**Background**

A builder of CNC gear hobbers needs a free-standing hydraulic power unit beside each machine. It works three double-acting clamps (work, tailstock, hob) and two single-acting axis locks, and keeps a counterbalance under constant pressure. The hobber's control switches it. A clamp that lets go during a cut ruins the gear and the hob.

**Goals**

- The largest clamp cylinder, 63 mm bore, presses with at least 15 kN and moves 50 mm within 0.6 s.
- Each clamp's pressure can be set by itself from 15 to 50 bar, and read.
- The counterbalance keeps at least 40 bar while a clamp closes.
- The supply never passes 80 bar, even if its pressure control sticks.
- Clamps stay closed when the power fails.
- The control gets a 24 V signal if the supply pressure is missing.
- Stored pressure can be released by hand before service.
- One more double-acting circuit can be added later.
- The tank can be wiped out without taking equipment off it.

**Constraints**

- 200 units a year.
- Runs whole shifts, mostly holding pressure, in a hall of up to 35 °C. The oil stays below 60 °C.
- At most 1,050 mm wide, 850 mm deep and 1,200 mm high.
- At most 500 kg full of oil, and moved full by the hall crane.
- Holds 5 L of spilled oil off the floor.
- The hobber's hoses end in G3/8 swivel nuts with a 60 degree cone.
- The hobber supplies 400 V three-phase through a motor breaker of up to 6 A, 230 V fused at 1 A, and 24 V dc outputs fused at 2 A. Its two plugs are rectangular connectors, size 6B for mains and 16B for 24 V.
- The maker is a sheet-metal and machining shop. This volume carries no press tools or moulds.

---

**What the largest clamp asks of the pump**

A 63 mm piston has 3,117 mm² of area. For 15 kN it needs 48 bar, and 50 mm of stroke takes 0.156 L, which in 0.6 s is 15.6 L/min. I choose a pump of 14.8 cm³ a turn at 1,420 rpm: 21 L/min on paper, about 20 after leakage.

For most of a shift nothing moves. A fixed pump would then push 20 L/min over a relief valve at 60 bar, which is 2 kW of heat. In 135 L of oil that is about 0.5 K a minute, so the 60 °C limit would be passed early in the shift. I take a variable vane pump. Its outlet pressure acts on a 10 mm piston under the cam ring, against a spring of 432 N. The ring starts to lift at 432 N / 78.5 mm² = 55 bar and is centred at 60, where delivery falls to leakage. The pump's own leakage goes through a small fan cooler, 0.6 kW at 30 K, on its way to the tank.

The pump needs 14.8 cm³ x 55 bar / 2π = 13.0 N m before friction. A 2.2 kW motor gives 14.8 N m at 5 A. The next size, 3 kW, would draw more than the 6 A breaker allows, so the narrow margin stays open until the pump's friction is known.

The counterbalance must not feel a clamp closing. A 2.5 L bladder accumulator, precharged to 40 bar, covers this alone: its gas grows from 1.61 to 1.77 L, and the pressure falls from 60 to 53 bar.

If the cam ring sticks, a relief valve must pass the full flow. One valve is not enough, because a check valve keeps the accumulator's oil from running back to the pump. So one valve guards the pump ahead of the pressure filter, and a second guards the gallery behind the check valve. Each has an 8 mm seat and a spring of 326 N, and opens at 65 bar.

**Holding a gear with the power off**

A detented valve would keep a clamp joined to the accumulator, but that oil leaks away past the spools. I use spring-centred valves that open both ways to tank, with a double pilot check under each clamp valve to lock the oil in the cylinder. The pilot piston has 3.4 times the seat's area, so about 26 bar opens a way locked at 60, even if the release pressure adds its full push to the locked oil.

From the manifold upward, each clamp stack has a throttle, the pilot check, a reducing valve and the directional valve. The throttle lies on the cylinder's side, so its back pressure never stands on the pilot piston. The reducers set 11 to 60 bar, and each has its gauge. The axis locks need only a directional valve with one solenoid. The counterbalance line has a throttle and a plate that joins it to the gallery.

These are standard ISO 4401-03 valves, so any of them can be replaced from stock. Separate subplates would need pipes and joints to every station. I put all seven stations, one of them blanked for the later circuit, on one block of C45, 650 x 120 x 118 mm. It weighs 72 kg before drilling, which the mass limit allows. The pitch of 57 mm leaves 11 mm between the 46 mm wide coils.

**Everything on one lid**

An upright motor with its pump in the oil would take less of the lid, but it would put the pump's pressure and flow screws under oil. I lay the motor along the lid and bolt the pump to its flange, with the pump's shaft keyed into the motor's hollow shaft. There is no coupling to guard.

The manifold, gauges, motor, cooler and filters fill a lid of 786 x 586 mm, and so the tank is 800 x 600. With 135 L it stands 294 mm deep in oil, nearly seven minutes of pump flow, with 50 L of air above. The main return enters on the left and the strainer draws on the right, 61 mm above the floor. A 205 mm baffle stands between them, with its lower corners cut off so that both sides drain.

The lid lies in a tray whose rim stands 18 mm above it. Less the feet of the equipment, that holds about 7 L.

For wiping out, the front wall has a 280 mm opening with a domed cover, pulled on by one M16 bolt. The bolt needs a crossbar, and I weld this in, so the way in is two gaps 115 mm high.

Four hooks on the end walls lift the unit. Slanting slings would press on the accumulator and the gauges, so the hooks take upright legs from a spreader frame of 850 x 560 mm. If two hooks carry everything, each takes 385 kg x 9.81 / 2 = 1.9 kN.

**Two hundred tanks without press tools**

The tank is a 4 mm U-shaped shell between two 5 mm end plates, all laser cut and folded from S235. The end plates fold inward into feet and top flanges, which saves a separate frame. The lid's M6 threads are cut after welding, through the 3 mm tray and the 5 mm rail or flange under it together, so that they line up and have 8 mm of length. The cleanout cover is spun, which needs only a chuck.

The manifold's long galleries, 14 and 18 mm in diameter, are gun drilled from one end and plugged; its valve face is ground. The gauge bar is sawn from square bar, and the small lines are bent from 6 x 1 mm tube with bite-ring fittings. Motor, pump, valves, filters, cooler, accumulator, gauges and hoses are bought.

The electrical side is one box on the rear wall. Fourteen cables and earth wires enter at the top, and the hobber's two plugs go in below. A partition parts mains from 24 V.

**Order of assembly**

Weld, leak test and coat the tank and the lid. Wire the terminal box on the bench and hang it on the tank. Build the manifold, test it, and bolt it to the lid. Push the five gauge lines into its fittings and slide the gauge bar onto their other ends. Add the pump set, cooler, return filter and suction pipe. Lower the equipped lid onto its gasket on three eye bolts, and screw it down. Then lay the cables, fit accumulator and hoses, charge, fill and set.

**Check against the brief**

- Force: met, 60 bar x 3,117 mm² = 18.7 kN, for 15 asked. At 50 bar it is 15.6 kN, less the seals' friction.
- Stroke: met by calculation with the throttle open, 0.47 s, plus about 0.04 s for the valve, of the 0.6 s allowed.
- Clamp pressures: met, 11 to 60 bar where 15 to 50 is needed, each with a gauge.
- Counterbalance: met by calculation, 53 bar, and 40 would do.
- Pressure limit: met by calculation. I estimate 69 bar at the pump with full flow over its relief valve, under the limit of 80; to be confirmed on test.
- Power failure: the pilot checks lock the clamps. How long they hold is to be tested.
- Signal: met by a pressure switch on the feed to the counterbalance line. It proves the supply, not a clamp. Each clamp's closing way has a plugged port for a switch of its own.
- Release by hand: partly met, and in two steps. A knob empties the accumulator and the counterbalance line. The clamps must be drained at six test couplings, and the gauges can read 0 while oil is still locked there. A plate by the gauges must warn of this, and the unit must come with a drain hose that has its own gauge and cock, to show when each coupling's line is empty. The holding test must include the six couplings.
- Later circuit: met for the oil, with one blanked station. The 24 V socket has spare poles, but the terminal box has no spare gland for the new valve's cables. It must get two more gland holes, plugged until then.
- Wiping out: not met. The far corners are about 0.65 m from the opening, a whole arm's length, and no shoulder passes the 115 mm gaps. The left chamber can be reached only over the baffle. The crossbar must be loose and the baffle must lift out. The cooler's tube still hangs behind the right half of the opening, so the far corners need a wiper on a handle, and the reach with it is then to be tested.
- Oil temperature: not shown. With the oil at 60 °C and the hall at 35, the cooler sheds 0.6 kW x 25 / 30 = 0.5 kW. The pump's heat while holding must be worked out and compared with this, then the unit tested. If it is more, the cooler must grow.
- Size: met, 920 x 753 x 1,085 mm over hooks, cover bolt, terminal box and accumulator, within 1,050 x 850 x 1,200.
- Mass: met, estimated at 385 kg full; the limit is 500.
- Crane: not met yet. The spreader frame serves only as long as the slings stay taut. The hooks have no latch, and a slack sling can slip out. They must become closed eyes for shackles, and the eyes, their welds and the 5 mm end walls must be worked out for 1.9 kN each.
- Spill: partly met. The tray holds about 7 L, but three of the clamps' hoses join on test tees that end about 30 mm outside its rim, and drips there are not caught. A loose lip must hook onto the rear rim, pass over the cables and under these joints, and lead the drips into the tray. It comes off to reach the lid's rear screws.
- Hoses and supplies: met. The work ports are G3/8 with a 60 degree cone, and the sockets are sizes 6B and 16B. The motor draws 5 A of 6, the fan 0.2 A of 1 and a coil 1.25 A of 2.

Some weak spots remain. The motor has only 12% of its torque left for the pump's friction. The pump's maker must state this friction before release; if it is over 1.8 N m, the flow screw must reduce the delivery, which can go down to 17 L/min before the stroke takes too long. The pressure hose arches too tightly for a standard hose and must be a compact type. The drain's hole starts 16 mm above the floor, so about 7.5 L must be wiped or sucked out. And before the lid can come off, twelve cables and an earth wire must be drawn out of the terminal box.

I haven't drawn these changes in the model below yet. I won't release it without the closed eyes, the drain hose with its gauge, the warning plate, the loose crossbar, the lift-out baffle, the lip and the two gland holes.

design.py (build123d, millimetres) builds the pieces and their assembly, and ends with product, the parts list, where each made piece names the folder of its shop programs. Its other words: bodies: what moves as one, the first standing still; joins: how the copies of a body hold; joints: a tree, each at 0 in the pose drawn; stops: copies that meet at the end of a range; loops: pins that close a linkage; couples: gears, screws, belts and cables; followers: pushed along until they touch; springs: their two ends; order: each copy with the way it comes from, and how far; show: about six seconds of the product at work; yearly: how many are made in a year; spec: the ratings, loads, sizes and flows of such a product; drives: what moves each axis; harnesses: wires and cables with their ends, holds and runs, cut to length; fills: oil, gas, sand, potting or vacuum in a vessel, not drawn. Part 1 of 10:

FILE: design.py
"""Hydraulic power unit for a gear hobber: 20 L/min up to 55 bar, 60 bar at no flow, 2.2 kW, 135 L of oil."""
import math
from collections import namedtuple
from functools import cache

from build123d import *


# Threads: major diameter, pitch
G18, G14, G38, G12, G34, G114 = (9.73, 0.907), (13.16, 1.337), (16.66, 1.337), (20.96, 1.814), (26.44, 1.814), (41.91, 2.309)  # ISO 228
UNF34, UNF78 = (19.05, 1.588), (22.23, 1.814)  # cartridge cavities, sizes 8 and 10
M3, M4, M5, M6, M8, M10, M16 = (3, 0.5), (4, 0.7), (5, 0.8), (6, 1), (8, 1.25), (10, 1.5), (16, 2)
NEEDLE_THREAD, BONNET_THREAD, VENT_THREAD, GLAND_THREAD, INDICATOR_THREAD = (8, 1), (14, 1), (12, 1.5), (16, 1.5), (20, 1.5)
CAP_THREAD, NECK_THREAD, BOWL_THREAD = (36, 2), (62, 2), (75, 2)
WAY_THREAD, TUBE_THREAD, BUSH_THREAD, COCK_THREAD, PG9 = (16, 1), (20, 1), (12, 1), (9, 1), (15.2, 1.41)
THREAD_NAMES = {G18: "G1/8", G14: "G1/4", G34: "G3/4", G114: "G1 1/4"}
CLEAR = {3: 3.4, 4: 4.5, 5: 5.5, 6: 6.6, 8: 9, 10: 11, 16: 17}
WASHER_T, BONDED_SEAL = 1.6, (6.7, 11, 1)
FACE_SQUEEZE, FACE_GROOVE = 0.76, 1.35  # depth and width of an O-ring's groove in a face, in cords
ROUND_SQUEEZE = 0.85  # depth of its groove round a rod or piston
FLAT_SQUEEZE = 0.8  # what is left of a flat rubber gasket's thickness
Bearing = namedtuple("Bearing", "bore outside w ball balls")
DRIVE_BEARING, REAR_BEARING, FAN_BEARING = Bearing(35, 72, 17, 11.1, 9), Bearing(25, 52, 15, 7.9, 9), Bearing(5, 16, 5, 3.2, 6)  # 6207, 6205, 625

# Drilled ports
TAPPED = {  # core drill, length of the thread, length of the core hole
    M5: (4.2, 12, 15), M8: (6.8, 16, 20), M10: (8.5, 20, 23), G18: (8.8, 10, 12), G14: (11.8, 12.5, 15), G38: (15.25, 13, 16), G12: (19, 15, 18), G34: (24.5, 17, 20),
    UNF34: (17.5, 14, 21), UNF78: (20.5, 14.5, 24),
}
SPOT_DEPTH, SPOT_FACES = 1, {G18: 19, G14: 25, G38: 28, G34: 42, UNF34: 30, UNF78: 34}
CAVITIES = {UNF34: (20.6, 2.5, 12.7, 29), UNF78: (24, 2.7, 15.87, 34)}  # cartridge sizes 8 and 10: O-ring seat and its depth, reamed nose and its depth
DRILL_POINT, CARBIDE_POINT = 118, 140  # included angles

# Tank
TANK_L = 800
TANK_W = 600  # depth
SHELL_W = 590
FLOOR_Z, TANK_TOP = 65, 471
WALL, PLATE = 4, 5  # shell; end plates and rails. Inside bend radius is one thickness
FOOT, FLANGE = 72, 35
INSIDE_L = TANK_L - 2 * PLATE
RAIL_L = TANK_L - 2 * FLANGE
FRONT = -SHELL_W / 2
ANCHOR_D, ANCHOR_IN, ANCHOR_Y = 14, 45, 260
BAFFLE_X, BAFFLE_H, BAFFLE_NOTCH = -175, 205, 30
HOOK_T, HOOK_Y, HOOK_Z = 10, 280, 392
HOOK_REACH, HOOK_THROAT, HOOK_BACK, HOOK_TIP = 60, 32, 10, 25
CLEANOUT_Z, CLEANOUT_D, COVER_D, COVER_SEAL_D = 259, 280, 316, 334
COVER_T, COVER_RISE, COVER_SEAL_T, COVER_WASHER_T = 3, 38, 12, 3
COVER_BEAD = (150, 5, 4)  # where it runs, its own radius, and how far the wall squeezes it
COVER_PROFILE = [(CLEAR[16] / 2, COVER_RISE), (68, COVER_RISE, 250), (128, 12, 15), (136, 0, 8), (COVER_D / 2, 0)]  # inside: radius, height, blend
CROSSBAR = (320, 50, 20)
SPACER_D, SPACER_L = 30, WALL + COVER_SEAL_T + COVER_RISE
LEVEL_X, LEVEL_Z, LEVEL_PITCH = 341, 349, 80
LEVEL_COLUMN_T, LEVEL_SEAL, LEVEL_SEAL_SEAT = 14, (10, 2), (14.6, 1.5)
LEVEL_WINDOW, LEVEL_SCALE, LEVEL_CHANNEL_Z, THERMOMETER_BULB = (19, 54), (18, 56, 0.6), (4, 11), 6
DRAIN_Z, DRAIN_D, DRAIN_L, DRAIN_CHAMFER, DRAIN_HOLE, DRAIN_SEAL_T = 95, 40, 18, 1.5, 19.25, 2.5
LEVEL_BOLTS = [LEVEL_Z - LEVEL_PITCH / 2, LEVEL_Z + LEVEL_PITCH / 2]
FRONT_HOLES = [(CLEANOUT_D, 0, CLEANOUT_Z), (DRAIN_HOLE, LEVEL_X, DRAIN_Z), *[(10.5, LEVEL_X, z) for z in LEVEL_BOLTS]]  # diameter, x, z
NAMEPLATE_AT, NAMEPLATE, NAMEPLATE_PAD = (-305, 390), (80, 60, 1), (88, 66, 4)

# Drip tray and lid
TRAY_T, RIM_Z, RIM_GAP = 3, 500, 0.5
OPENING = (RAIL_L, SHELL_W - 2 * FLANGE, 10)  # length, width, corner radius
LID, LID_T = (786, 586, 5), 6  # length, width, corner radius; thickness
GASKET_T, GASKET_HOLE, LID_SPACER = 3, 12.5, (6.4, 12, 2)  # a spacer at each screw stops the lid, with the gasket squeezed by a third
LID_Z = TANK_TOP + TRAY_T + LID_SPACER[2] + LID_T
RAIL_SCREW_X, RAIL_SCREW_Y = (-330, -198, -66, 66, 198, 330), 276
END_SCREW_X, END_SCREW_Y, LID_SCREW_L = 375, (-100, 100), 16
STIFFENER, STIFFENER_Y, STIFFENER_TAPPED = (30, 460, 20), 20, (9, 13)  # the last: length of the thread and of the core hole
BREATHER_AT, BREATHER_HOLE, BREATHER_PCD = (347, 55), 30, 47
BREATHER_FLANGE_D, BREATHER_FLANGE_T, BREATHER_GASKET_T = 60, 3, 2
BREATHER_FILTER, BREATHER_FILTER_Z = (26, 46, 15), 31
EYE_PAD, EYE_PAD_TAPPED = (30, 30, 25), (14, 18)  # the last: length of the thread and of the core hole
LID_EYES, MANIFOLD_EYE = [(-245, -40), (342, 118)], (-200, 46)  # upright threads for DIN 580 M10 eye bolts
TRAY_DRAIN_AT, TRAY_SOCKET = (-280, 486), (18, 14)  # in the rear rim, its bore's floor under the lid's face

# Motor and pump, from the flange between them
FLANGE_X, AXIS_Y, AXIS_H = 250, -117, 90
AXIS_Z = LID_Z + AXIS_H
MOTOR_D, MOTOR_L, FRAME_D = 172, 256, 150
STATOR_D, STATOR_BORE, STATOR_SLOTS, WINDING_OUTSIDE, END_TURN_L = 142, 88, 24, 63, 24
FRAME_X, CORE_X = (-174, -38), (-168, -44)  # 14.8 N m is 9.8 kPa of shear in the air gap
FIN_PITCH, FIN_T, COWL_X = 12, (6.5, 3.4), -189  # a fin's thickness at its root and its tip
MOTOR_FOOT_T, SPRING_WASHER = 10, (8.8, 14.8, 2)  # DIN 127 B
MOTOR_HOLES = [(x, y) for x in (-181, -56) for y in (-70, 70)]  # IEC 90L feet, 140 x 125
FIN_RELIEF = (20, 26, 45)
TERMINAL_X, TERMINAL_W, TERMINAL_Y = -112, 92, -138
RATING_PLATE, RATING_PLATE_R, RATING_PLATE_ANGLES = (82, 0.6), MOTOR_D / 2 + 0.02, (99, 141)  # length and thickness; inside radius
RIVET_D, RIVET_L, RIVETS = 2, 5, [(TERMINAL_X + x, angle) for x in (-37, 37) for angle in (102, 138)]
TERMINAL_FLOOR, BOARD_FACE, MOTOR_GLAND_Y, TERMINAL_RIM = -94, -103, -104, -122
TERMINAL_GASKET_T, TERMINAL_FLANGE_T, TERMINAL_SCREW_Z = 1, 3, (-41, 41)
STUD_NUT, MOTOR_LUG_WAYS = (7, 3.2), (-60, -90, -120, 180)  # the ways that the ring terminals on U1, V1, W1 and the earth screw point
MOTOR_STUDS, MOTOR_EARTH = [(TERMINAL_X + x, z) for z in (-8, 8) for x in (-16, 0, 16)], (TERMINAL_X + 33, -24, -99)  # U1, V1, W1, then the star point
LEAD_WINDOW_X, LEAD_WAY_Z, LEAD_GROOVE = (TERMINAL_X - 25, TERMINAL_X + 27), (16, 28), 2.5  # the leads' way through the frame, and the depth of their groove in the stator's back
WINDING_LANES, LEAD_PITCH = (4, 2, 0, 5, 3, 1), 1.9  # the lane of each stud's lead in the groove
GLAND_DROP, GLAND_REACH, GLAND_HEX = 34, 30, 5  # the motor's elbow gland
GLAND_WAY, GLAND_SWEEP = 10, 12  # the bore round its corner, and that bore's bend
GLAND_SPIGOT, GLAND_BEAD, GLAND_SEAL, GLAND_SEAL_Z = 13, (14, -14, -12), (11.4, 1), -8  # its swivel
COWL_SCREW_X, COWL_SCREW_ANGLES = -197, (204, 84, 324)
TIE_R, TIE_ANGLES, TIE_SEAT, TIE_L = 79, (48, 132, 228, 312), -20, 165
DRIVE_BEARING_X, REAR_BEARING_X, SHIELD_SPIGOT, WAVE_WASHER = -28, -203, (68, 5), (43, 51.5, 1.5)  # the spigots' inside radius and length
AIR_GAP, ROTOR_SEAT_D, CAGE_BARS, CAGE_RING = 0.4, 32, 22, (29, 43, 10)
CAGE_BAR = (40, 5.5), (31, 2.9)  # a bar's head and foot, each as its distance from the axis and its width
MOTOR_FAN_X, MOTOR_FAN_D, MOTOR_FAN_SEAT, MOTOR_FAN_FLAT, FAN_CIRCLIP = (-238, -212), 132, 24, 10.5, (22.9, 30, 1.2)
SAE_SPIGOT, SAE_HOLES, PUMP_SHAFT_D, PUMP_KEY = 82.55, 106.4, 15.88, 4  # SAE A
PUMP_SHAFT_END, KEY_X, KEY_Z = -32, (-30, -10), (5.7, 9.7)
PUMP_PORT_X, PUMP_PORT_Y, PUMP_PORT_Z = 18, 55, 26
PUMP_W, PUMP_H, PUMP_L, PUMP_COVER_X = 88, 96, 94, 79
PUMP_DRAIN_X, PUMP_DRAIN_Z = 68, -10
ROTOR_X, ROTOR_W, ROTOR_D = 37, 24, 50
RING_BORE, RING_D, RING_OFFSET = 56, 72, 2
JOURNAL_D, BUSH, SHAFT_SEAL, SPIGOT_L = 20, (20.06, 23, 16), (35, 7), 6.4
PUMP_COVER_SEAL, SPRING_CAP_SEAL = (77, 2), (25, 2)
VANES, VANE_T, VANE_H = 11, 2, 13
RING_X, PORT_PLATE_X = ROTOR_X + ROTOR_W / 2, ROTOR_X + ROTOR_W + 0.1
PORT_PLATE_T, PORT_PLATE_D, KIDNEY, VANE_GROOVE, PLATE_PIN, PLATE_PIN_Z = 6, 66, (25, 10, 104), (12.2, 14.5, 1.5), (3, 8), -22  # a kidney's radius, width and angle
PLATES_X = (ROTOR_X - PORT_PLATE_T, PORT_PLATE_X + PORT_PLATE_T)  # their backs
RING_TOP, RING_FOOT = RING_D / 2 - RING_OFFSET, -RING_D / 2 - RING_OFFSET
PUMP_SPRING_Z, TOWER_W, TOWER_BORE, TOWER_Z, TOWER_SCREW_Z = (RING_TOP + 4, 80), 38, 23, 70, 93
PRESSURE_SCREW, PRESSURE_SCREW_Z, PRESSURE_NUT, SPRING_CAP_TOP = (16, 1.5), (PUMP_SPRING_Z[1] + 6, 120), (24, 12), 98  # thread, its ends, and the locknut
PRESSURE_SCREW_TOP, PRESSURE_SCREW_SEAL, PRESSURE_SEAL_Z = 135, (19.6, 2), PUMP_SPRING_Z[1] + 3
CONTROL_PISTON, CONTROL_PAD_Z, CONTROL_WAY, CONTROL_WAY_D = (10, 12), -62, (22, 4, -52), 3  # where the two drillings from the outlet meet
FLOW_SCREW, FLOW_SCREW_Z, FLOW_NUT, FLOW_BOSS = (10, 1), (-79, RING_FOOT - CONTROL_PISTON[1]), (17, 5), (22, -71)  # the last: its diameter and its face
FLOW_SEAL, FLOW_SEAL_Z, FLOW_SHOULDER = (8, 1.5), -57, -63  # on the screw's plain shank
THRUST_BLOCK, THRUST_PAD_X, THRUST_PAD_Y, THRUST_PAD_H = (ROTOR_W, 16, 2.5), 26, 48.5, 60
TOWER_HOLES = [(x, y) for x in (-14, 14) for y in (-14, 14)]
PUMP_COVER_HOLES, PUMP_COVER_SEAT = [(y, z) for y in (-32, 32) for z in (-36, 36)], 89

# Cooler, from the middle of its core on the lid
COOLER_AT = (-47, -97)
COOLER_PORTS, CORE_Z, CORE_ROWS, CORE_PITCH, CORE_W, CORE_PLATE = 250, 9, 12, 15, 36, 4
CORE_PLATES = [CORE_Z + k * CORE_PITCH for k in range(CORE_ROWS + 1)]
CORE_TOP = CORE_PLATES[-1]
COOLER_PORT_Z, CUP_NECK, CUP_WALL = 214, 21, 1.5
SHROUD_X, SHROUD_W, SHROUD_T = (-91, -21), 234, 1.5
FAN_Z, FAN_D, GUARD_D = CORE_Z + CORE_ROWS * CORE_PITCH / 2, 150, 174
GUARD_SCREW_Y = 100
COOLER_HOLES, COOLER_FOOT_T = [(x, y) for x in (-79, -31) for y in (-129, 129)], 4
SHROUD_SCREWS, SHROUD_TOP = [(-28, y) for y in (-85, 85)], CORE_TOP + CORE_PLATE / 2 + SHROUD_T
FAN_PLUG_AT = (-65, 36, CORE_TOP + 12)
FAN_L, FAN_HUB, FAN_HUB_Z, FAN_TUBE_D, FAN_BEARING_Z, FAN_LEAD_R = 51, (76, 80), (6, 44), 20, (14, 38), 21
FAN_STATOR_D, FAN_STATOR_Z, FAN_SLOTS, FAN_END_TURN, FAN_CAGE_Z, FAN_CLIP = 54, (19, 39), 8, 5, (9, 43), (4, 9, 0.7)
FAN_AIR_GAP, FAN_BELL_T, FAN_BLADE_Z = 0.25, 3, 29  # the blades run 20 behind the guard's face, out of a finger's reach
FAN_SOCKET_W, FAN_SOCKET_NECK = 30, 24

# Return filter, from its axis on the lid
RETURN_AT, CAN_D, CAN_Z, CAN_H, CAN_RISE, RETURN_HEAD_AF = (-217, -214), 96, 50, 137, 5, 72
RETURN_HOLES, RETURN_FLANGE_T = [(x, y) for x in (-36, 36) for y in (-36, 36)], 10
RETURN_INLET, RETURN_TAP = (44, 25), (40, 32)  # reach and height of the inlet and of the dial's port
RETURN_PANEL, PANEL_DEPTH = (30, 38, 1), 0.5
RETURN_SPIGOT_D, RETURN_SPIGOT_L, RETURN_LID_HOLE = 36, 22, 38
RETURN_SEAL, CAN_GASKET = (50, 3), (62, 72, 3.6)
CAN_WALL, CAN_PLATE_Z, CAN_SPRING = 0.6, (3, 7), (26, 30, 12.5)
BYPASS_SEAT, BYPASS_LIFT, BYPASS_STEM, BYPASS_SPRING = 10, 3, 26, (2, 20)  # its seat from the axis; stem and spring from the seat
BYPASS_SEAT_RING = (8, 13, 4)
RETURN_PIPE_D, RETURN_PIPE_BORE, RETURN_PIPE_L, RETURN_PIPE_MITRE = 26.9, 21.7, 330, 45
RETURN_PIPE_THREAD, RETURN_PIPE_RUN_OUT, RETURN_PIPE_CHAMFER = 16, 4, 1.4
DIAL_D, DIAL_TILT, DIAL_FACE_Z, DIAL_BEZEL_Z, DIAL_BACK_Z = 41, 12, 28, 26, (7, 10)

# Filter elements
Element = namedtuple("Element", "bore core outside z0 z1 pleats")
RETURN_ELEMENT, PRESSURE_ELEMENT, STRAINER_ELEMENT = Element(G34[0], 42, 84, 14, 128, 28), Element(18, 24, 48, 48, 230, 16), Element(20, 40, 80, 18, 110, 24)
END_CAP_T, PLEAT_FOLD = 4, 3
ELEMENT_SEAL, ELEMENT_SEAL_Z, ELEMENT_SPRING = (15.5, 1.5), PRESSURE_ELEMENT.z0 + END_CAP_T / 2, (26, 30, 10)

# Manifold, from the valves' centre line on its top face
STACK_Y, MANIFOLD_TOP = 200, 620
MANIFOLD_X, MANIFOLD_FRONT, MANIFOLD_REAR, MANIFOLD_H = (-320, 330), -57, 63, 118
MANIFOLD_CHAMFER, FRONT_SEAT, REAR_SEAT = 1, MANIFOLD_FRONT + SPOT_DEPTH, MANIFOLD_REAR - SPOT_DEPTH
MANIFOLD_PAD = (25, MANIFOLD_REAR - MANIFOLD_FRONT, MANIFOLD_TOP - MANIFOLD_H - LID_Z)
MANIFOLD_PAD_X, MANIFOLD_COUNTERBORE = (-306, 220), 34
MANIFOLD_HOLES = [(x, y) for x in MANIFOLD_PAD_X for y in (-19, 45)]
STATION_PITCH = 57
STATIONS = [-153 + k * STATION_PITCH for k in range(7)]
SPARE, DIRECT, STACKED, STEADY = STATIONS[0], STATIONS[1:3], STATIONS[3:6], STATIONS[6]
NG6_PORTS = {"P": (1.25, -10.4), "A": (-7.55, 0), "T": (1.25, 10.4), "B": (9.95, 0)}  # ISO 4401-03, x along the spool
NG6_BOLTS = [(-20.25, 15.5), (20.25, 16.25), (20.25, -16.25), (-20.25, -15.5)]
NG6_PIN, NG6_PIN_HOLE, NG6_PORT_D, NG6_W = (12.75, -16.25), (4, 5), 6.5, 46
O_RING, O_RING_SEAT = (9.25, 1.78), (12.8, 1.35)
P_GALLERY, T_GALLERY = (-37, -42, 14), (1.25, -90, 18)  # y, z, diameter
A_PORT_Z, B_PORT_Z, WORK_PORT_L, WORK_SEAL_T, WORK_WAY_D = -62, -22, 22, 2, 7
SWITCH_PORT_Z, SWITCH_LINK_Y, TEST_WAY_D = -96, 35, 5  # a spare port on each clamping way, and the drilling that leads to it
ACCUMULATOR_X, SYSTEM_TAP, BLEED_X, T_PORT_X, CHECK_X = -277, (-255, -94), -209, -76, 245
FILTER_X, FILTER_Y, FILTER_INLET_Y, FILTER_PORT_D = 278, 21, -25, 8.8
FILTER_HOLES = [(x, y) for x in (-43, 43) for y in (-34, 34)]
INLET_Z = AXIS_Z + PUMP_PORT_Z - MANIFOLD_TOP
PUMP_TAP = (FILTER_X, -30, A_PORT_Z)  # under the inlet, ahead of the filter
RELIEF_TAPS = [(BLEED_X, *P_GALLERY[:2]), PUMP_TAP]  # where the accumulator's relief valve and the pump's take their oil

# Cartridge valves, from their seat on the manifold
Cartridge = namedtuple("Cartridge", "thread af neck_seal nose_seal nose_seal_z side_port")
SIZE_8, SIZE_10 = Cartridge(UNF34, 22.2, (16.7, 2.21), (9.8, 1.78), -25.5, 17.5), Cartridge(UNF78, 25.4, (19.6, 2.46), (12.97, 1.78), -30, 19)
CARTRIDGE_HEX, CARTRIDGE_THREAD, BLEED_SEAT = 8, 11.5, -20
LINE_CHECK, LINE_CHECK_Z = (8, 10.5), -25  # bores of the seat and of the guide
CHECK_L, CHECK_LIFT, CHECK_SPRING = 19, 3, (12, 26)  # a check poppet and the ends of its spring, from its seat
RELIEF_SEAT, RELIEF_LIFT, RELIEF_SPRING, RELIEF_TOP, RELIEF_THREAD, RELIEF_THREAD_L = -22.5, 2, (7, 43), 61, (10, 1), 8
RELIEF_HEX, RELIEF_BONNET_THREAD, RELIEF_BONNET_D, RELIEF_ROOM = 18, (20, 1), 25, 16  # the last: the bonnet's bore
RELIEF_BONNET_Z, RELIEF_BONNET_SEAL, RELIEF_HEAD, RELIEF_SCREW_SEAL = RELIEF_SPRING[0] + RELIEF_LIFT, (20.5, 1), 4, (13.5, 1.5)
RELIEF_BORE, RELIEF_CONE, RELIEF_GUIDE, RELIEF_PORT_D, RELIEF_PORT_Z = 8, 160, 10, 5, RELIEF_SEAT + 3  # the cone is the poppet's included angle
RELIEF_COLLAR, RELIEF_NUT, RELIEF_RING = 18, (17, 6), (8.6, 14, 1)
RELIEF_RING_Z = RELIEF_TOP + RELIEF_NUT[1] + 0.25
RELIEF_END = RELIEF_RING_Z + 7
NEEDLE_COLLAR, NEEDLE_L, NEEDLE_SEAL = (7, 11), 33, (6.5, 1.5)  # from a needle's seat
SHANK_D, SHANK_FLAT = 6.8, 2.8  # a knob's shank passes the crests of the needle thread; its flat, from the axis
BLEED_KNOB_Z, BLEED_NEEDLE_Z, BLEED_SCREW_Z = (24, 48), (30, 40), 43  # the knob, the flat that turns the needle, the seat of the knob's screw

# Test couplings M16 x 2, from their port's face
TEST_THREAD_Z, TEST_CAP = (14, 28), (20, 33)  # the last: the cap's diameter and top
TEST_SEAT, TEST_BORE, TEST_ROOM, TEST_LIFT = 20, 3.6, 7, 2
TEST_SPRING, TEST_RETAINER = (2, 16), (2, 8, 5)  # the spring's ends, inward from the seat
TEE_BODY_Z, TEE_L, TEE_BRANCH, TEE_TILT = (20, 44), 58, (19, 32), 30  # from its nut's rim; the branch's reach and place, and its angle from upright

# Valves
SANDWICH_H, SANDWICH_L, TAP_FACE, END_PLATE_T, END_PLATE_CHAMFER = 40, 76, -50, 12, 0.5
VALVE_L, VALVE_H, SPOOL_Z, VALVE_GRIP = 65, 50, 26, 42
SPOOL_D, SPOOL_END, SPOOL_STROKE, CHAMBER_PITCH, SPOOL_TAIL = 12, 26.5, 3, 8.75, (5, 36)
CENTRING_WASHER, TUBE_NOSE, TUBE_COLLAR = (5.2, 15, 1.5), VALVE_L / 2 - SPOOL_END, (27, 3)
SPOOL_SEAT, POLE_FACE, ARMATURE_END, TUBE_END = 14, 26, 55.5, 60  # from the valve's end face, with the spool in the middle
ARMATURE_BORE, TUBE_RING_L = 15, 8
SPOOL_SPRING = (CENTRING_WASHER[2] - TUBE_NOSE, SPOOL_SEAT)
NG6_PIN_D, NG6_PIN_L = 3, 3.5
WAY_X, WAY_Z = (NG6_PORTS["A"][0] + NG6_PORTS["B"][0]) / 2, SANDWICH_H / 2  # midway between A and B
WAY_CHECK, WAY_SEAT, WAY_END = (7, 12), 16, SANDWICH_L / 2  # bores of a check's seat and guide; its seat and plug, from the middle
PILOT_D, PILOT_CHECK, PILOT_STROKE, PILOT_PLUG_L = 11, (6, WAY_CHECK[1]), CHECK_LIFT + 0.5, 8  # the piston has 3.4 times the seat's area
WAY_FACE, WAY_NOSE, WAY_PLUG_SEAL, PILOT_SEAT_L = WAY_END - WAY_SEAT, 9, (17, 1.5), 3
THROTTLE_PLUG_L, THROTTLE_NECK, THROTTLE_BORE, THROTTLE_PORT, THROTTLE_PORT_D = 18, 7.5, 5, 6, 3.2  # the needle and its cross ports, from the seat
THROTTLE_COLLAR, THROTTLE_SEAL_BORE, THROTTLE_TRAVEL = (CHECK_SPRING[1], CHECK_SPRING[1] + 4), 9, 2  # the needle's travel each way from its setting
REDUCER_Y, REDUCER_D, REDUCER_STROKE, REDUCER_X, REDUCER_SPRING, REDUCER_PLUG_L = -8.5, 7, 3, (-12, 25), (28, 66), 48
REDUCER_NOSE, REDUCER_HEAD, REDUCER_SEAL, REDUCER_BACK_OUT = SANDWICH_L / 2 - REDUCER_SPRING[0] - REDUCER_STROKE, 4.5, (10.5, 1.5), 7
REDUCER_GROOVE, REDUCER_NECK, REDUCER_COLLAR = (-1, 3.5), (1.5, 15), 14.5  # the inlet's groove round the spool, which a stroke of 2 shuts
KNOB_D, KNOB_L, KNOB_NUT, REDUCER_KNOB_GAP = 22, 11, (14, 6), 7
KNOB_SHANK_L, KNOB_PIN = 9, (1.2, 2, 20)  # a slotted spring pin, ISO 8752
COIL_L, SOLENOID_L, COIL_SOCKET_Z = 54, 78, 42
TUBE_SEAL, COIL_NUT_SEAL, OVERRIDE_SEAL, OVERRIDE_SEAL_Z = (21, 1.5), (21, 2), (3.5, 1.5), 66
STACK_SCREW_L = 3 * SANDWICH_H + 50
WINDING_X, WINDING_R, COIL_NUT_L = (8, 46), (11, 20), 14
YOKE_X, YOKE_H, YOKE_T = (TUBE_COLLAR[1], 51), 34, (4, 2.5)
BLADE, BLADE_PITCH, PIN_ROOT = (6.3, 0.8, 9), 18, 12  # ISO 4400 form A
PLUG, PLUG_GLAND = (28, 27, 31), (36, 22)  # ISO 4400 form A; reach and height of its cable gland
PLUG_WALL, PLUG_GASKET_T, PLUG_CONTACT, PLUG_CONTACT_Z, PLUG_SEAL_X, PLUG_SCREW_L = 2, 1.5, (8, 3), (2, 14), (14, 19), 37
CONTROL_CABLE_D, MOTOR_CABLE_D, BOND_D = 6, 9, 4.2  # 2 x 0.75 and 3 G 0.75; 4 G 1.5; 4 mm2

# Accumulator and pressure filter, from the manifold's top
SHELL_D, SHELL_WALL, SHELL_CENTRES, SHELL_Z = 159, 11, (185, 317), (117, 394)
ADAPTER_AF, ADAPTER_H, ADAPTER_BORE, ADAPTER_SEALS = 55, 22, 15, (2.5, 3.4)
ADAPTER_FACE_D, ADAPTER_BEVEL = 54, 30
Stub = namedtuple("Stub", "thread length collar relief_d relief_w chamfer")
ADAPTER_STUBS = Stub(G34, 18, 2, 23.6, 4, 1.5), Stub(G114, 24, 3, 38.4, 5, 2)  # into the manifold, into the accumulator
ADAPTER_Z = ADAPTER_SEALS[0] - SPOT_DEPTH
OIL_PORT_Z = ADAPTER_Z + ADAPTER_H + ADAPTER_SEALS[1]
POPPET_Z, POPPET_LIFT, POPPET_GUIDE_Z, POPPET_GUIDE_L, POPPET_NUT = 144, 6, 90, 14, (13, 6.8)
LOCKNUT_Z, SPACER_RING_D, SPACER_GROOVE_Z = (86, 102), 82, 111
MOUTH_D, SPLIT_RING_D, SPLIT_RING_Z, BACKUP_Z = 72, 84, (127, 132), (119.5, 121)  # the shell's mouth and what seals it
GAS_STEM, GAS_VALVE_THREAD, GAS_NUT, GAS_STEM_L, GAS_CORE, GAS_CAP_Z = UNF78, (8, 0.75), (38, 13), (30, 50), (5, 19), (40, 56)  # from the shell's top
NECK_SEAL, NECK_SEAL_Z, BOWL_SEAL, BOWL_THREAD_L = (61.6, 5.7), (BACKUP_Z[1] + SPLIT_RING_Z[0]) / 2, (65, 2.5), 40
FILTER_FLANGE, FILTER_HEAD_D, FILTER_TUBE_D, FILTER_CAP_D, FILTER_CAP_Z = (102, 84, 14), 92, BOWL_THREAD[0], 95, (186, 258)
INDICATOR_AT, VENT_Z, BOWL_TOP = (76, 27), FILTER_CAP_Z[1] + 19, FILTER_CAP_Z[0] + BOWL_THREAD_L
INDICATOR_SEAT, INDICATOR_SPRING, INDICATOR_STROKE, INDICATOR_SIDE_PORT = -12, (5, 26), 2, -2.5  # its piston's seat, the spring from there, and the spring room's port
VENT_SEAL, INDICATOR_SEAL, INDICATOR_BORE, INDICATOR_SEAT_T, REED_D = (12.5, 1.5), (23, 2), 8, 2, 2.4
INDICATOR_EYE, INDICATOR_BLOCK, INDICATOR_INSERT = (17, -24, -8, 11), (36, 36, 50), (26, 13)  # the eye's x, the y of its mouth and floor, and its diameter

# Gauge bar
BAR_X, BAR_Y, BAR_W, BAR_H = -END_SCREW_X, (-278, 223), 35, 35
GAUGE_Y, SWITCH_Y, SWITCH_LINE_Y = [-255 + 100 * k for k in range(5)], 200, 130
BAR_PORT_Y = [*GAUGE_Y[:-1], SWITCH_LINE_Y]  # the last gauge and the switch share a line
BAR_COUNTERBORE, BAR_CHAMFER, BAR_SIDE_THREAD, BAR_WAY_D, BAR_LINK_D = 11, 1, 9.5, 5, 8
BAR_FIXING_Y = (-205, -5)
GAUGE_STUD_L, GAUGE_THREAD_L, GAUGE_RING, DIAL_RING = 13, 10, (5.4, 9.5, 2), (4.5, 8, 1)  # EN 837 studs, which seal on a copper ring on the port's floor
GAUGE_PORT_L = GAUGE_STUD_L + GAUGE_RING[2]
NIPPLE_H, COCK_W, COCK_H, STEM_L = 17, 20, 57, 48
COCK_SEAT, BONNET_Z, BONNET_NUT, COCK_GLAND_Z, PACKING_T = -1, (4.5, 23, 40), (22, 7), (33, 47), 4  # the bonnet's foot, shoulder and top
HANDWHEEL_Z, HANDWHEEL_NUT, SPINDLE_D, SPINDLE_FLATS = (68, 75), (8, 4.7), 7.9, 6
COCK_Z = LID_Z + BAR_H + NIPPLE_H + COCK_H / 2
GAUGE_Z = COCK_Z + COCK_H / 2 + STEM_L
GAUGE_D, BEZEL_D, GAUGE_DIAL_Z, HANDWHEEL_D, NEEDLE_TURNS = 66, 72, 18, 50, 2
GAUGE_BACK_Z, GAUGE_WINDOW_Z, STEM_W, STEM_COLLAR, FILL_PLUG = -10, (20.5, 22), 14, (20, 36), (6, 9)  # the collar and its reach; the fill plug's hole and head
BEZEL_Z, BEZEL_ROLL, STEM_NECK = (17, 23), 2.5, 2.5
SWITCH_H = 92
SWITCH_PLATE, SWITCH_SPRING, SWITCH_STROKE, SWITCH_CONTACTS = 30, (33, 58), 1, (64, SWITCH_H - PIN_ROOT)
SWITCH_THREAD, SWITCH_THREAD_Z, ADJUSTER_THREAD, ADJUSTER_T, SWITCH_SEAL, SWITCH_SEAL_Z = (24, 1), (40, 47), (22, 1), 4, (4, 1.5), 20

# Movement of a 63 mm gauge, from its pointer's axis; that of the clogging dial is smaller by DIAL_SCALE
BOURDON_R, BOURDON_SECTION, BOURDON_WALL, BOURDON_ENDS, BOURDON_TIP = 24, (3, 7), 0.5, (-10, 258), 6  # its ends and its tip in degrees
DIAL_TUBE_WALL = 0.2  # for 10 bar in place of 100
GEAR_MODULE, PINION_TEETH, SECTOR_TEETH, SECTOR_CUT, SECTOR_TAIL = 0.25, 12, 84, 14, (4.8, -69)  # the teeth of a whole wheel, and those that are cut
PLATE_Z, LINK_Z, SECTOR_Z, HAIRSPRING_Z = (8, 13), (8.3, 8.9), (9.3, 10.1), (11.2, 11.8)
PIVOT_D, ARBOR_D, DIAL_T, DIAL_SCREWS, HAIRSPRING_POST, DIAL_SCREW = 1.2, 2, 0.6, [(-4.5, -22), (4.5, -22)], (0, 6), (2, 14)
GAUGE_SWEEP, DIAL_SCALE, MOVEMENT_SEAT_Y = 270, 0.6, (-27, -16)
POINTER_PIPE = (1.8, 3.5, 1.5, 0.3)  # diameter, length, length that grips, slit

# Lines. Fittings: port thread, tube or hose thread, body across flats, nut across flats, port to corner, corner to end
LINE_STUD, DRAIN_STUD, STRAINER_STUD = (G18, 6, 14, 12, 28), (G14, 10, 19, 19, 34), (G34, 22, 32, 32, 42)  # straight: the last is the length
DIAL_ELBOW, COOLER_ELBOW, SUCTION_ELBOW = (G18, G18, 14, 14, 23, 42), (G14, 10, 15, 19, 22, 42), (G12, 22, 24, 28, 40, 70)
PUMP_ELBOW, INLET_ELBOW = (G38, G38, 19, 19, 60, 46), (G38, G38, 19, 19, 32, 38)
RETURN_ELBOW, FILTER_ELBOW = (G34, G34, 30, 30, 69, 42), (G34, G34, 30, 30, 48, 42)
STAB, NUT_GRIP = 12, 11.5  # a tube's depth in its fitting, a stud's in a hose nut
STUD_SEALS = {G18: (10.5, 1), G14: (14, 1.5), G38: (17.5, 1.5), G12: (22, 1.5), G34: (28, 2)}  # the O-ring under the collar of each parallel stud
LINE_Z, LINE_TILT, LINE_KNEE, LINE_REACH = 494, 30, 42, 60
LINE_LANES = [(-276, 60), (-284, 75), (-292, 90)]  # x along the gauge bar, y along the manifold
LINE_CLAMP_X, LINE_CLAMP_Y, LINE_CLAMP_SCREW_Y = (-130, -25), (54, 136), (67.5, 122.5)  # two clamps over the four lines along the manifold
LINE_CLAMP_T, LINE_CLAMP_H, LINE_CLAMP_GAP = 20, LINE_Z - LID_Z, 0.6
LINE_CLAMP_FACE, LINE_CLAMP_SEATS = LINE_CLAMP_H - LINE_CLAMP_GAP / 2, [(lane, LINE_CLAMP_H) for lane in (*[y for _, y in LINE_LANES], SWITCH_LINE_Y)]
DRAIN_KNEE_X, COOLER_TUBE_X, COOLER_TUBE_END, STRAINER_TOP = 233, 75, 180, 240
GROMMET_WALL, GROMMET_SQUEEZE, SUCTION_WALL = 3, 0.3, 1.5  # the squeeze is on each side of the wall
PRESSURE_HOSE, RETURN_HOSE = (G38, 9.5, 15.6, 22, 20, 30), (G34, 19, 29.3, 32, 23, 38)  # thread, bore, outside, nut across flats, nut, ferrule
PRESSURE_HOSE_TOP, RETURN_HOSE_TOP = 807, 763

# Terminal box on the rear wall
BOX_AT, BOX, BOX_T, BOX_LIP = (210, 360), (360, 160, 80), 2, 20
BOX_PAD, BOX_PAD_X, BOX_SCREW_Y = (25, 150, 10), 140, (-58, 0, 58)
BOX_SCREWS = [(x, y) for x in (-BOX_PAD_X, BOX_PAD_X) for y in BOX_SCREW_Y]
BOX_COVER_SCREWS = [(x * (BOX[0] / 2 - 12), y * 55) for x in (-1, 1) for y in (-1, 1)]
BOX_COVER_H, BOX_COVER_LAP = 14, 4
BOX_GASKET_HOLE, BOX_GASKET, BOX_GASKET_WINDOW = 8, (BOX[0] + 2, BOX[1] + 2, 2), (BOX[0] - 2 * BOX_LIP, BOX[1] - 20, 5)
CLINCH_HOLE, STANDOFF_D, STANDOFF_L = 5.4, 7.1, 4  # the standoffs stop the cover, with its gasket squeezed by a third
DIN_SCREWS = [(-112, 0), (112, 0)]
GLAND_HOLE, GLAND_Z, GLAND_GRIP_Z = GLAND_THREAD[0] + 0.2, (-8, 22), 12  # a gland's two ends, and where its seal begins
EARTH = "green-yellow"
COILS = [f"Y{k + 1}" for k in range(8)]  # the two locks, then each clamp valve's front and rear coil
CORES = {  # what comes in at each gland, as net and colour
    "M1": [("L1", "brown"), ("L2", "black"), ("L3", "grey"), ("PE", EARTH)],
    "M2": [("FAN L", "brown"), ("FAN N", "blue"), ("PE", EARTH)],
    "B1": [("B1 24V", "brown"), ("B1 IN", "blue")],
    **{tag: [(f"{tag} 24V", "brown"), (f"{tag} 0V", "blue")] for tag in COILS},
    "B2": [("B2 24V", "brown"), ("B2 IN", "blue")],
    "lid": [("PE", EARTH)],
    "tank": [("PE", EARTH)],
}
GLAND_ROWS, GLAND_STEP = (54, 26), 15
GLAND_X = [-108, -88, *[-42 + GLAND_STEP * k for k in range(len(COILS) + 2)], 123, 138]
GLANDS = [(x, GLAND_ROWS[(k + (tag in ("lid", "tank"))) % 2]) for k, (tag, x) in enumerate(zip(CORES, GLAND_X))]
Slot = namedtuple("Slot", "tag net colour")
SLOTS = [Slot(tag, *core) for tag, cores in CORES.items() for core in cores]  # one terminal each
DIN_RAIL_L, ROW_X, TERMINAL_PITCH, EARTH_PITCH, END_CLIP_W = 240, -6, 5.2, 6.2, 9.5  # terminals of 2.5 mm2, earth terminals of 4 mm2
MAINS_SLOTS, PARTITION = len(CORES["M1"] + CORES["M2"]), (3, 52, 56)  # the mains terminals come first, and a plate parts them from those for 24 V
Socket = namedtuple("Socket", "x insert cutout flange holes grid")  # the grid: columns, rows and their pitches
CONTROL_SOCKET = Socket(15, (78, 28), (84, 34, 2), (116, 44), [(x, z) for x in (-51.5, 51.5) for z in (-16, 16)], (10, 4, 7.5, 6.5))  # housing size 16B
POWER_SOCKET = Socket(-90, (45, 28), (51, 34, 2), (83, 44), [(x, z) for x in (-35, 35) for z in (-16, 16)], (4, 2, 11, 12))  # size 6B, 7.4 of creepage between poles
SOCKETS, SOCKET_Z = (CONTROL_SOCKET, POWER_SOCKET), 40
SOCKET_FLANGE_T, SOCKET_GASKET_T, SOCKET_INSERT_Z, SOCKET_PIN_L, EARTH_PIN_L, POWER_PIN_D = 4, 1.5, (-12, 12), 9, 13, 2.5
CLAMP_Y, CLAMP_Z, CLAMP_WALL, WIRE_Z, FERRULE_HOLE = (9, 16), (17, 29), 0.9, 23, 2.6
CONTROL_POLES = {slot: 2 * k for k, slot in enumerate(range(MAINS_SLOTS, len(SLOTS))) if SLOTS[slot].colour != EARTH}  # each terminal that leads on to a socket, and its pole there
POWER_POLES, EARTH_POLES = {0: 0, 1: 1, 2: 3, 4: 6, 5: 7}, {3: 4}  # the rail joins the other earths

# Cable clips, cable rail and earth studs
Clip = namedtuple("Clip", "d hole end run arc")  # cable; screw and legs' end from its axis; the liner's straight run and its angle round the loop
MOTOR_CLIP, SWITCH_CLIP = Clip(MOTOR_CABLE_D, 13, 19, 5.03, 283), Clip(CONTROL_CABLE_D, 11.5, 17.5, 4, 275)
CLIP_W, CLIP_T, CLIP_GAP, CLIP_BEND, CLIP_HOLE, LINER_T, LINER_W = 12, 0.8, 0.2, 1.5, 5.3, 1.5, 14.4
LANES = [x + STATION_PITCH / 2 for x in STATIONS]  # between the stations, clear of coils, knobs and hoses
MOTOR_LANE_X, FAN_LANE_X, FAN_LANE_Y, LAST_CLIP_Y, GUTTER_Y = 305, 268, 0, 118, 289
MOTOR_CLIPS = [(200, AXIS_Y + MOTOR_GLAND_Y, -90), (245, -20, 180), (MOTOR_LANE_X, LAST_CLIP_Y, 0)]  # x, y, and the way to the screw
FAN_CLIPS = [(40, FAN_LANE_Y, 90), (165, FAN_LANE_Y, 90), (FAN_LANE_X, LAST_CLIP_Y, 180)]
GUTTER_CLIPS = [(x, GUTTER_Y, -90) for x in (-310, LANES[0], LANES[3])]  # along the rear rim, behind the lid's screws
CLIPS = {MOTOR_CLIP: MOTOR_CLIPS, SWITCH_CLIP: GUTTER_CLIPS + FAN_CLIPS}
SHROUD_CLIP_WAY = 145  # one more lies under the shroud's rear screw
TIE_RAIL_W, TIE_RAIL_T, TIE_RAIL_X, TIE_RAIL_Z, TIE_RAIL_R = 16, 3, (-5, 234), 64, 60  # from the manifold's upper rear edge: the middles of its two legs and of its arm, and the bend between
TIE_RAIL_FOOT, TIE_RAIL_SCREWS = -28, [(TIE_RAIL_X[0], -18), (TIE_RAIL_X[1] + 20, -18)]
TONGUE_Z, TONGUE_ANGLE, TONGUE_L = -34, 35, 54  # it leads the loom out over the rim
TIE_X, TIE_ANGLE, TONGUE_TIE, TIE_NOTCH = (LANES[3], LANES[3] + 35, LANES[4] + 35), 68, TONGUE_L - 8, (6, 2)  # where the ties sit: on the arm, in the bend, on the tongue
TRIM_X, TRIM_L, TRIM_H, TRIM_T = 298, 60, 12, 2  # edge trim on the rear rim, under the two mains cables
EARTH_STUD_L, EARTH_FLANGE, LUG_T = 12, (7.5, 1), 1
LOCK_WASHER = (6.4, 11, 0.7)  # DIN 6798 A
BOX_EARTH, COVER_EARTH, TANK_EARTH, LID_EARTH = (110, -42), (110, 30), (0, 425), (LANES[2], 276)

LOW, HIGH = (Align.CENTER, Align.CENTER, Align.MIN), (Align.CENTER, Align.CENTER, Align.MAX)
CUT = Mode.SUBTRACT
X, Y, Z = Vector(1, 0, 0), Vector(0, 1, 0), Vector(0, 0, 1)


# ---------------------------------------------------------------- features

def outline(points, plane=Plane.XY):
    """A face through points (u, v), or (u, v, corner radius)."""
    with BuildSketch(plane) as face:
        Polygon(*[p[:2] for p in points], align=None)
        for u, v, *radius in points:
            if radius:
                fillet(face.vertices().sort_by_distance((u, v, 0))[0], radius[0])
    return face.sketch


def strip(points, t, plane=Plane.XY):
    """The section of a sheet, t thick, that lies to the left of the line through points (u, v, radius on that line)."""
    ways = [(Vector(b[:2]) - Vector(a[:2])).normalized() for a, b in zip(points, points[1:])]
    far = []
    for p, before, after in zip(points, ways[:1] + ways, ways + ways[-1:]):
        corner = Vector(p[:2]) + Z.cross(before + after) * (t / (1 + before.dot(after)))
        far.append((corner.X, corner.Y, *[r - math.copysign(t, before.cross(after).Z) for r in p[2:]]))
    return outline([*points, *reversed(far)], plane)


def turn_z(points, mode=Mode.ADD):
    """Revolves a profile of (radius, z) about z."""
    revolve(outline(points, Plane.XZ), Axis.Z, mode=mode)


def turn_x(points, mode=Mode.ADD):
    """Revolves a profile of (x, radius) about x."""
    revolve(outline(points), Axis.X, mode=mode)


def rod(d, start, end, mode=Mode.ADD):
    """A cylinder from one point to another."""
    way = Vector(end) - Vector(start)
    with Locations(Plane(Vector(start), z_dir=way)):
        Cylinder(d / 2, way.length, align=LOW, mode=mode)


def disc(d, z0, z1, mode=Mode.ADD):
    rod(d, (0, 0, z0), (0, 0, z1), mode)


def holes(d, places, z0, z1):
    with Locations(*[(x, y, z0) for x, y in places]):
        Cylinder(d / 2, z1 - z0, align=LOW, mode=CUT)

def block(xs, ys, zs, r=0, along=Axis.Z, mode=Mode.ADD):
    """A box between three pairs of faces, with its edges along one axis rounded."""
    with BuildPart() as box:
        with Locations((sum(xs) / 2, sum(ys) / 2, sum(zs) / 2)):
            Box(*[abs(b - a) for a, b in (xs, ys, zs)])
        if r:
            fillet(box.edges().filter_by(along), r)
    add(box.part, mode=mode)


def across(w):
    return -w / 2, w / 2


def hexagon(af, z0, z1, plane=Plane.XY, mode=Mode.ADD):
    """A hexagon along the plane's normal, chamfered at both ends; cut out, it is a plain socket."""
    r, c = af / 2, min(af / 16, (z1 - z0) / 4)
    with BuildPart() as prism:
        with BuildSketch(Plane.XY.offset(z0)):
            RegularPolygon(r, 6, major_radius=False)
        extrude(amount=z1 - z0)
        if mode == Mode.ADD:
            turn_z([(0, z0), (0.97 * r, z0), (1.2 * r, z0 + c), (1.2 * r, z1 - c), (0.97 * r, z1), (0, z1)], Mode.INTERSECT)
    add(plane.location * prism.part, mode=mode)


def ring(bore, outside, h):
    with BuildPart() as part:
        disc(outside, 0, h)
        disc(bore, 0, h, CUT)
    return part.part


def o_ring(bore, cord):
    with BuildPart() as seal:
        Torus((bore + cord) / 2, cord / 2)
    return seal.part


def face_groove(seal, place):
    """An O-ring's groove, sunk along the z of a place on the face."""
    bore, cord = seal
    add(place * ring(bore + cord * (1 - FACE_GROOVE), bore + cord * (1 + FACE_GROOVE), cord * FACE_SQUEEZE), mode=CUT)


def in_groove(seal, place):
    return place * Pos(0, 0, seal[1] * FACE_SQUEEZE / 2)


def piston_groove(seal, z):
    """An O-ring's groove round a piston, at this height."""
    bore, cord = seal
    add(Pos(0, 0, z - cord * FACE_GROOVE / 2) * ring(bore, bore + 4 * cord, cord * FACE_GROOVE), mode=CUT)


def rod_groove(seal, z, mode=CUT):
    """An O-ring's groove in a bore, at this height."""
    bore, cord = seal
    disc(bore + 2 * cord * ROUND_SQUEEZE, *[z + w for w in across(cord * FACE_GROOVE)], mode)


def bearing_ring(size, outer):
    pitch = (size.bore + size.outside) / 2
    with BuildPart() as part:
        add(ring(pitch + 0.6 * size.ball, size.outside, size.w) if outer else ring(size.bore, pitch - 0.6 * size.ball, size.w))
        with Locations((0, 0, size.w / 2)):
            Torus(pitch / 2, size.ball / 2 + 0.03, mode=CUT)
    return part.part


def bearing_balls(size):
    """In their cage."""
    pitch = (size.bore + size.outside) / 2
    with BuildPart() as balls:
        add(Pos(0, 0, size.w / 2 - 0.1 * size.ball) * ring(pitch - 0.4 * size.ball, pitch + 0.4 * size.ball, 0.2 * size.ball))
        with Locations((0, 0, size.w / 2)), PolarLocations(pitch / 2, size.balls):
            Sphere(size.ball / 2)
    return balls.part


def circlip(groove, outside, t):
    with BuildPart() as clip:
        add(ring(groove, outside, t))
        block((0, outside), across(groove / 4), (0, t), mode=CUT)
    return clip.part


def polar(r, angle):
    return r * math.cos(math.radians(angle)), r * math.sin(math.radians(angle))


def pleated(element):
    """An unbroken ring of pleats, bonded into two end caps, the upper one blind: all the oil passes through the pores of the medium."""
    bore, core, outside, z0, z1, pleats = element
    root, tip = core / 2 + 0.5, outside / 2 - 1
    with BuildPart() as pack:
        disc(outside, z0, z0 + END_CAP_T)
        disc(outside, z1 - END_CAP_T, z1)
        with BuildSketch(Plane.XY.offset(z0 + END_CAP_T)):
            for radii, mode in (((tip, root + PLEAT_FOLD), Mode.ADD), ((tip - PLEAT_FOLD, root), CUT)):
                Polygon(*[polar(radii[k % 2], 180 * k / pleats) for k in range(2 * pleats)], align=None, mode=mode)
        extrude(amount=z1 - z0 - 2 * END_CAP_T)
        disc(bore, z0, z0 + END_CAP_T, CUT)
    return pack.part


def perforated_core(element, rows=5):
    """The tube that keeps the pleats from collapsing."""
    z0, z1, d = element.z0 + END_CAP_T, element.z1 - END_CAP_T, element.core
    with BuildPart() as core:
        add(Pos(0, 0, z0) * ring(d - 1.6, d, z1 - z0))
        with Locations(*[Pos(0, 0, z0 + (k + 0.5) * (z1 - z0) / rows) * Rot(0, 0, 45 * k + turn) * Rot(90, 0, 0) for k in range(rows) for turn in (0, 90)]):
            Cylinder(d / 6, d + 2, mode=CUT)
    return core.part


# A hole, from its mouth on a face. Each cut is (kind, diameter, depth of the full diameter).
Drilling = namedtuple("Drilling", "mouth way cuts thread")


def point_length(d, angle):
    return d / 2 / math.tan(math.radians(angle / 2))


@cache
def hole_room(cuts, angle):
    """What the cuts of one hole take away, along z. Drilled holes end in the drill's point."""
    with BuildPart() as room:
        for kind, d, depth in cuts:
            turn_z([(0, 0), (d / 2, 0), (d / 2, depth), (0, depth + point_length(d, angle) * (kind == "drill"))])
    return room.part


def drill_all(drillings, angle):
    add([facing(hole.mouth, hole.way) * hole_room(hole.cuts, angle) for hole in drillings], mode=CUT)


def blades(socket, poles=True, earth=True, root=0, play=0, mode=Mode.ADD):
    """The flat pins of a valve plug's socket, from `root` under its face."""
    w, t, h = BLADE
    with Locations(*[pin * Pos(0, 0, -root) for pin, wanted in zip(socket_pins(socket), (poles, poles, earth)) if wanted]):
        Box(w + play, t + play, root + h + play, align=LOW, mode=mode)


def socket_pins(socket):
    """Where a socket's two poles and its earth pin stand."""
    reach = BLADE_PITCH / 2
    return [socket * place for place in (Pos(0, -reach), Pos(0, reach), Pos(-reach, 0) * Rot(0, 0, 90))]


def make_socket_pin():
    with BuildPart() as pin:
        block(across(BLADE[0]), across(BLADE[1]), (-PIN_ROOT, BLADE[2]))
    return pin.part


def facing(origin, z_dir, x_dir=None):
    """The place of a piece whose z points along z_dir."""
    return Plane(Vector(origin), x_dir=x_dir, z_dir=z_dir).location


def spot(place, *point):
    return (place * Pos(*point)).position


def heading(place, *way):
    return spot(place, *way) - place.position


# ---------------------------------------------------------------- tank

def make_tank_shell():
    """Front, floor and back in one U; the origin is under the middle of the floor."""
    w, h = SHELL_W / 2, TANK_TOP - PLATE - FLOOR_Z
    with BuildPart() as shell:
        extrude(strip([(-w, h), (-w, 0, 2 * WALL), (w, 0, 2 * WALL), (w, h)], WALL, Plane.YZ), INSIDE_L / 2, both=True)
        fillet(shell.edges().filter_by(Axis.Y).group_by(Axis.Z)[-1], PLATE)  # follows the end plates' folds
        for d, x, z in FRONT_HOLES:
            rod(d, (x, -w, z - FLOOR_Z), (x, -w + WALL, z - FLOOR_Z), CUT)
    return shell.part


def make_end_plate():
    """Folded inward at the foot and at the top; the outer face is x = 0."""
    with BuildPart() as plate:
        extrude(strip([(FLANGE, TANK_TOP), (0, TANK_TOP, 2 * PLATE), (0, 0, 2 * PLATE), (FOOT, 0)], PLATE, Plane.XZ), TANK_W / 2, both=True)
        holes(ANCHOR_D, [(ANCHOR_IN, y) for y in (-ANCHOR_Y, ANCHOR_Y)], 0, PLATE)
        holes(M6[0], [(TANK_L / 2 - END_SCREW_X, y) for y in END_SCREW_Y], TANK_TOP - PLATE, TANK_TOP)
    return plate.part


def make_top_rail():
    """Lies on a wall's top edge, between the end plates' flanges; the outer edge is y = 0."""
    with BuildPart() as rail:
        block(across(RAIL_L), (0, FLANGE), (0, PLATE))
        holes(M6[0], [(x, SHELL_W / 2 - RAIL_SCREW_Y) for x in RAIL_SCREW_X], 0, PLATE)
    return rail.part


def make_baffle():
    """Its lower corners are cut away, so that both sides drain."""
    w, n = SHELL_W / 2 - WALL, BAFFLE_NOTCH
    with BuildPart() as baffle:
        extrude(outline([(-w + n, 0), (w - n, 0), (w, n), (w, BAFFLE_H), (-w, BAFFLE_H), (-w, n)]), WALL)
    return baffle.part


def make_hook():
    """Welded on along x = 0; the throat's middle is at y = 0. The unit is slung from a spreader frame, 850 x 560, whose upright legs clear the equipment."""
    throat = HOOK_BACK + HOOK_THROAT
    with BuildPart() as hook:
        with BuildSketch():
            add(outline([(0, -61), (HOOK_BACK, -54, 8), (HOOK_BACK, 0), (throat, 0), (throat, -9), (HOOK_REACH, -9), (HOOK_REACH, 34, 12), (HOOK_BACK, 34, 3), (HOOK_BACK, 55, 8), (0, 63)]))
            with Locations((HOOK_BACK + HOOK_THROAT / 2, 0)):
                Circle(HOOK_THROAT / 2, mode=CUT)
            with Locations((HOOK_REACH - HOOK_TIP / 2, -9)):
                Circle(HOOK_TIP / 2)
        extrude(amount=HOOK_T / 2, both=True)
    return hook.part


def make_crossbar():
    with BuildPart() as bar:
        Box(*CROSSBAR, align=LOW)
        disc(M16[0], 0, CROSSBAR[2], CUT)
    return bar.part


def make_cover_spacer():
    """Welded on the crossbar; the cover's middle is drawn down onto it, which sets the seal's squeeze."""
    return ring(CLEAR[16], SPACER_D, SPACER_L)


def make_drain_boss():
    with BuildPart() as boss:
        disc(DRAIN_D, 0, DRAIN_L)
        chamfer(boss.edges().sort_by(Axis.Z)[-1], DRAIN_CHAMFER)
        disc(G12[0], 0, DRAIN_L, CUT)  # G1/2
    return boss.part


def rounded_plate(size, r):
    with BuildPart() as plate:
        block(across(size[0]), across(size[1]), (0, size[2]), r)
    return plate.part


def make_nameplate_pad():
    return rounded_plate(NAMEPLATE_PAD, 3)


def make_nameplate():
    return rounded_plate(NAMEPLATE, 3)
